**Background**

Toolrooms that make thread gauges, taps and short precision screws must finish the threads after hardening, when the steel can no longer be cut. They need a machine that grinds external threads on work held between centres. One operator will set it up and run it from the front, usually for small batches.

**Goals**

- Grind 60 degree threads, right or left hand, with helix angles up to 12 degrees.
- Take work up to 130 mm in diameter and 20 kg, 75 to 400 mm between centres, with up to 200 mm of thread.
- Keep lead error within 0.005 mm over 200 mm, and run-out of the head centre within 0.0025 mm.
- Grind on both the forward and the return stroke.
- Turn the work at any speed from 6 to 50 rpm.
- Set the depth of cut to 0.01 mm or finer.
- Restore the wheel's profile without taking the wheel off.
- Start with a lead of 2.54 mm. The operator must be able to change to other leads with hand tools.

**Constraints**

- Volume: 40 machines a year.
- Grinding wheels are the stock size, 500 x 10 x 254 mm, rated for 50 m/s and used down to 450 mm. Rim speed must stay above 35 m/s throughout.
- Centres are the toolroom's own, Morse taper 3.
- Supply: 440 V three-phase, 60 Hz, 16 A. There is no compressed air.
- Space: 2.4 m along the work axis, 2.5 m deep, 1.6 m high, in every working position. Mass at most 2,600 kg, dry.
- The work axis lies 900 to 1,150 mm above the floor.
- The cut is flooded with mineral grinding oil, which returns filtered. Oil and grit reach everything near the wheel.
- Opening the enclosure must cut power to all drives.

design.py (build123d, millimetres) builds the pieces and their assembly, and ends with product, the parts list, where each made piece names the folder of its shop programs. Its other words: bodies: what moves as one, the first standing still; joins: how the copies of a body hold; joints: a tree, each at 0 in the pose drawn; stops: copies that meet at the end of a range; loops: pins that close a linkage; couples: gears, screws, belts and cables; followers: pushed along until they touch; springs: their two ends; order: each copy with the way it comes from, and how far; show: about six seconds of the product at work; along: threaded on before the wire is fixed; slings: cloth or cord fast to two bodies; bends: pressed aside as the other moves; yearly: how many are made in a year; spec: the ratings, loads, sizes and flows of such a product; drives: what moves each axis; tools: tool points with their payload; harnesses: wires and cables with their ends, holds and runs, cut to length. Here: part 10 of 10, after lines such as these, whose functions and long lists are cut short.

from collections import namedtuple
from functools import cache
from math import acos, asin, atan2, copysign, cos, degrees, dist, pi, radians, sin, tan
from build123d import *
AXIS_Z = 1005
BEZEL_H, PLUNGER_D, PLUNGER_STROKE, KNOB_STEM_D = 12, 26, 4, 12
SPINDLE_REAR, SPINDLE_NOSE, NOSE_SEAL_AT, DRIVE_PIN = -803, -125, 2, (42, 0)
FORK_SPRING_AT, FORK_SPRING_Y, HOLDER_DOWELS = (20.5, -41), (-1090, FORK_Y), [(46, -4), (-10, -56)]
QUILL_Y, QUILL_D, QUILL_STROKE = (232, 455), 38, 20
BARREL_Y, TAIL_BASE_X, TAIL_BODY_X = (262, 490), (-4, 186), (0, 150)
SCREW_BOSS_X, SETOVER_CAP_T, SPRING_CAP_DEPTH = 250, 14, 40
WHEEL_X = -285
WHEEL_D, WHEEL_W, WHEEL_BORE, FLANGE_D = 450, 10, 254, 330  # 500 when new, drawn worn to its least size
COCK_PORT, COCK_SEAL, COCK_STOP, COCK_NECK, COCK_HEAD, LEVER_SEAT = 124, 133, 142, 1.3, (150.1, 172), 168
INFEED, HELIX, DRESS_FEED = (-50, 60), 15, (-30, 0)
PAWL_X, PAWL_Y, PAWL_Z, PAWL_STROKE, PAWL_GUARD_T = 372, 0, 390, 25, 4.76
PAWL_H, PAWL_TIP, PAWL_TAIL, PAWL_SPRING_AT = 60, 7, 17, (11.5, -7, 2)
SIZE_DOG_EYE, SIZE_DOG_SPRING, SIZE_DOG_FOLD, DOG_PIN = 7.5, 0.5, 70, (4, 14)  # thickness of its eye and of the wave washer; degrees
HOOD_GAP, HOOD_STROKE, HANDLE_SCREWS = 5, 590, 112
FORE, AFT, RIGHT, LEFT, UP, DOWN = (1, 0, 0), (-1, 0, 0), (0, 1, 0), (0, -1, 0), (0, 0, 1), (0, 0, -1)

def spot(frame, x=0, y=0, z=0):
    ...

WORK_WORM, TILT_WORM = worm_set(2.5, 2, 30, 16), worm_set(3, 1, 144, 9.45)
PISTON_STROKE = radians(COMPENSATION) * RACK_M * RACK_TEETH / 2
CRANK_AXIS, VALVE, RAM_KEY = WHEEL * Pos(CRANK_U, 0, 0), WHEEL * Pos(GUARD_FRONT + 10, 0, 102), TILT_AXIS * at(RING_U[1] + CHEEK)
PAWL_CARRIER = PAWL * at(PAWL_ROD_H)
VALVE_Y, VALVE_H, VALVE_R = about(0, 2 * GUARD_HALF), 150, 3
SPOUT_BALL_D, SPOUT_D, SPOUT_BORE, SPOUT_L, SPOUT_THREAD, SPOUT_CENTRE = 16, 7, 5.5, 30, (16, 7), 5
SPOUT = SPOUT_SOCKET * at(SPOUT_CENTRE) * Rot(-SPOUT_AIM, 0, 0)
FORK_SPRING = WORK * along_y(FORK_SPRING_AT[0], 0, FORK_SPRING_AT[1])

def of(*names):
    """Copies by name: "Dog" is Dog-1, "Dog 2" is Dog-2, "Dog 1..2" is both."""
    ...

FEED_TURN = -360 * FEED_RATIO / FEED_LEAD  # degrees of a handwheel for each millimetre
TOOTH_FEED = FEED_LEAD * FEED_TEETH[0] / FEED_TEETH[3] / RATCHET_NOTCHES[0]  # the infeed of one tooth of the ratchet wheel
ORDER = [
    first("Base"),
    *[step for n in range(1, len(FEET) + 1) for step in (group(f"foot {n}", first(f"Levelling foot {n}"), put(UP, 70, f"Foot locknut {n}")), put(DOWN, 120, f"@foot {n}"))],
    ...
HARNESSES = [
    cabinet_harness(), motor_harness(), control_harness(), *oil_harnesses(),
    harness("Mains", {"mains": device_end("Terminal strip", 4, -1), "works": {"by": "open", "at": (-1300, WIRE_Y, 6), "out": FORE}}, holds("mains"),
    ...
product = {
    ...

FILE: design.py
    "springs": [{"copy": "Holder spring-1", "from": ["frame", spot(FORK_SPRING, z=FORK_SPRING_Y[0])], "to": ["slide bar", spot(FORK_SPRING, z=FORK_SPRING_Y[1])]},
                {"copy": "Pawl spring-1", "from": ["feed pawl", spot(PAWL_CARRIER, *PAWL_SPRING_AT)], "to": ["pawl", spot(PAWL_CARRIER, *PAWL_SPRING_AT[:2], PAWL_TAIL)]},
                {"copy": "Quill spring-1", "from": ["setover", (0, BARREL_Y[1] + SPRING_CAP_DEPTH, AXIS_Z)], "to": ["quill", (0, QUILL_Y[1], AXIS_Z)]}],
    "slings": [["Gaiter-1", "frame", "table"]],
    # Supplies: 440 V three-phase, 10 A, from the works' mains through the isolator; 24 V, 5 A, from the control supply;
    # oil, 20 bar, 3 l/min, from the power unit; coolant, 1 bar, from the pump on the tank.
    # Harness Motors: wheel motor 4.4 A (breaker 1, contactor 1, load meter), coolant pump 1.2 A (2), power unit 1 A (3),
    # work motor 2.3 A (4, inverter), dresser motor 24 V 0.7 A (cycle board). Breaker 5 feeds the control supply, and this the board and the fan.
    # The dress button starts the dresser motor; its park switch, fed through the third core while the wheel runs, keeps it going for one whole turn.
    # Harness Controls, from the cycle board: compensator and pawl valves, panel buttons and knobs, trip and start switches, counter, size switch.
    # Oil lines: the power unit's two valves drive the compensator and, reduced to 8 bar, the pawl; its fifth port feeds the manifold, which meters oil to the four ways.
    # The compensator's upper line also works the oil meter of the master screw.
    # Master stop, overtravel switch and hood interlock lie in series in both channels of the safety relay, which drops all contactors, the valves and the dresser.
    "harnesses": HARNESSES,
    "drives": [
        {"joint": "table", "by": of("Work motor", "Work motor shaft"), "rated": 800, "peak": 1100, "speed": 2.5, "brake": False},  # what the clamp of the lead sleeve holds; the gearing gives far more
        {"joint": "wheel", "by": of("Wheel motor", "Wheel motor shaft"), "rated": 12, "peak": 28, "speed": 9930, "brake": False},
        {"joint": "dresser crank", "by": of("Dresser motor", "Dresser motor shaft"), "rated": 3, "peak": 6, "speed": 12, "brake": False},
        {"joint": "compensator", "by": of("Holder bracket", "Rack piston"), "rated": 600, "peak": 625, "speed": 45, "brake": False},  # its long lines pass 0.9 l/min
        {"joint": "feed pawl", "by": of("Pawl cylinder", "Pawl rod"), "rated": 95, "peak": 160, "speed": 11, "brake": False},  # pull and push at 8 bar; throttled, so that the handwheel does not coast
        {"joint": "coolant pump", "by": of("Coolant pump", "Pump impeller"), "rated": 1.5, "peak": 3.5, "speed": 20700, "brake": False},
    ],
    "tools": [{"on": "Centre-1", "at": (0, SPINDLE_NOSE + 43, AXIS_Z), "payload_kg": 25}, {"on": "Grinding wheel-1", "at": (WHEEL_X, 0, AXIS_Z), "payload_kg": 1}],
    "order": ORDER,
    "show": [{"move": {"hood": -HOOD_STROKE, "left dog": -40, "right dog": 75, "tilt clamp": 90, "lead clamp": 90, "dress lock": 180, "quill lock": 180, "coolant cock": -90, "size dog": SIZE_DOG_FOLD}, "seconds": 0.6},
             {"move": {"quill": QUILL_STROKE, "tilt lever": -60}, "seconds": 0.3},
             {"move": {"tilt wheel": 6 * TILT_WORM.teeth, "tilt lever": 0, "feed wheel": 30 * FEED_TURN, "quill": 0, "pickup wheel": 360}, "seconds": 1.1},
             {"move": {"hood": 0, "tilt clamp": 0, "lead clamp": 0, "quill lock": 0, "coolant cock": 0, "coolant selector": 45, "grinding speed": -90, "wheel button": -PLUNGER_STROKE}, "seconds": 0.7},
             {"move": {"wheel button": 0, "start lever": 12, "table": 35, "dresser crank": 360, "wheel": 900, "coolant pump": 1800}, "seconds": 0.8, "steady": True},
             {"move": {"table": -75, "dress wheel": -2 * FEED_TURN, "wheel": 2700, "coolant pump": 5400}, "seconds": 1.6, "steady": True},
             {"move": {"trip lever": 12, "compensator": -PISTON_STROKE, "feed pawl": PAWL_STROKE, "wheel": 2925, "coolant pump": 5850}, "seconds": 0.2, "steady": True},
             {"move": {"feed pawl": 0, "feed wheel": (30 + 4 * TOOTH_FEED) * FEED_TURN, "wheel": 3150, "coolant pump": 6300}, "seconds": 0.2, "steady": True},
             {"move": {"table": 0, "dress lock": 0, "wheel": 4275, "coolant pump": 8550}, "seconds": 1, "steady": True}],
    "spec": {"grams": 2300000, "size": [2230, 2040, 1430], "volts": 440, "watts": 4300,
             "mates": [["Work spindle-1", "MT3 socket"], ["Quill-1", "MT3 socket"], ["Table-1", "T-slot 14"]],
             "work": [{"drive": "feed wheel", "by": "hand", "out": "infeed", "travel": INFEED[1] - INFEED[0], "newtons": 200},
                      {"drive": "dress wheel", "by": "hand", "out": "dresser feed", "travel": -DRESS_FEED[0], "newtons": 50}],
             "loads": [{"on": "Grinding wheel-1", "newtons": 200, "way": AFT, "at": (WHEEL_X + WHEEL_D / 2, 0, AXIS_Z)}, {"on": "Centre-2", "newtons": 250, "way": DOWN}, *[{"in": plug, "bar": 20} for plug in of("Port plug", "Stop plug")]],
             "flows": [{"of": "mineral oil", "bar": 1, "in": spot(VALVE, 0, VALVE_Y[1] + 30, COCK_PORT), "out": spot(SPOUT, z=SPOUT_L - 3), "open": {"coolant cock": 0}, "shut": {"coolant cock": -90}}]},
}
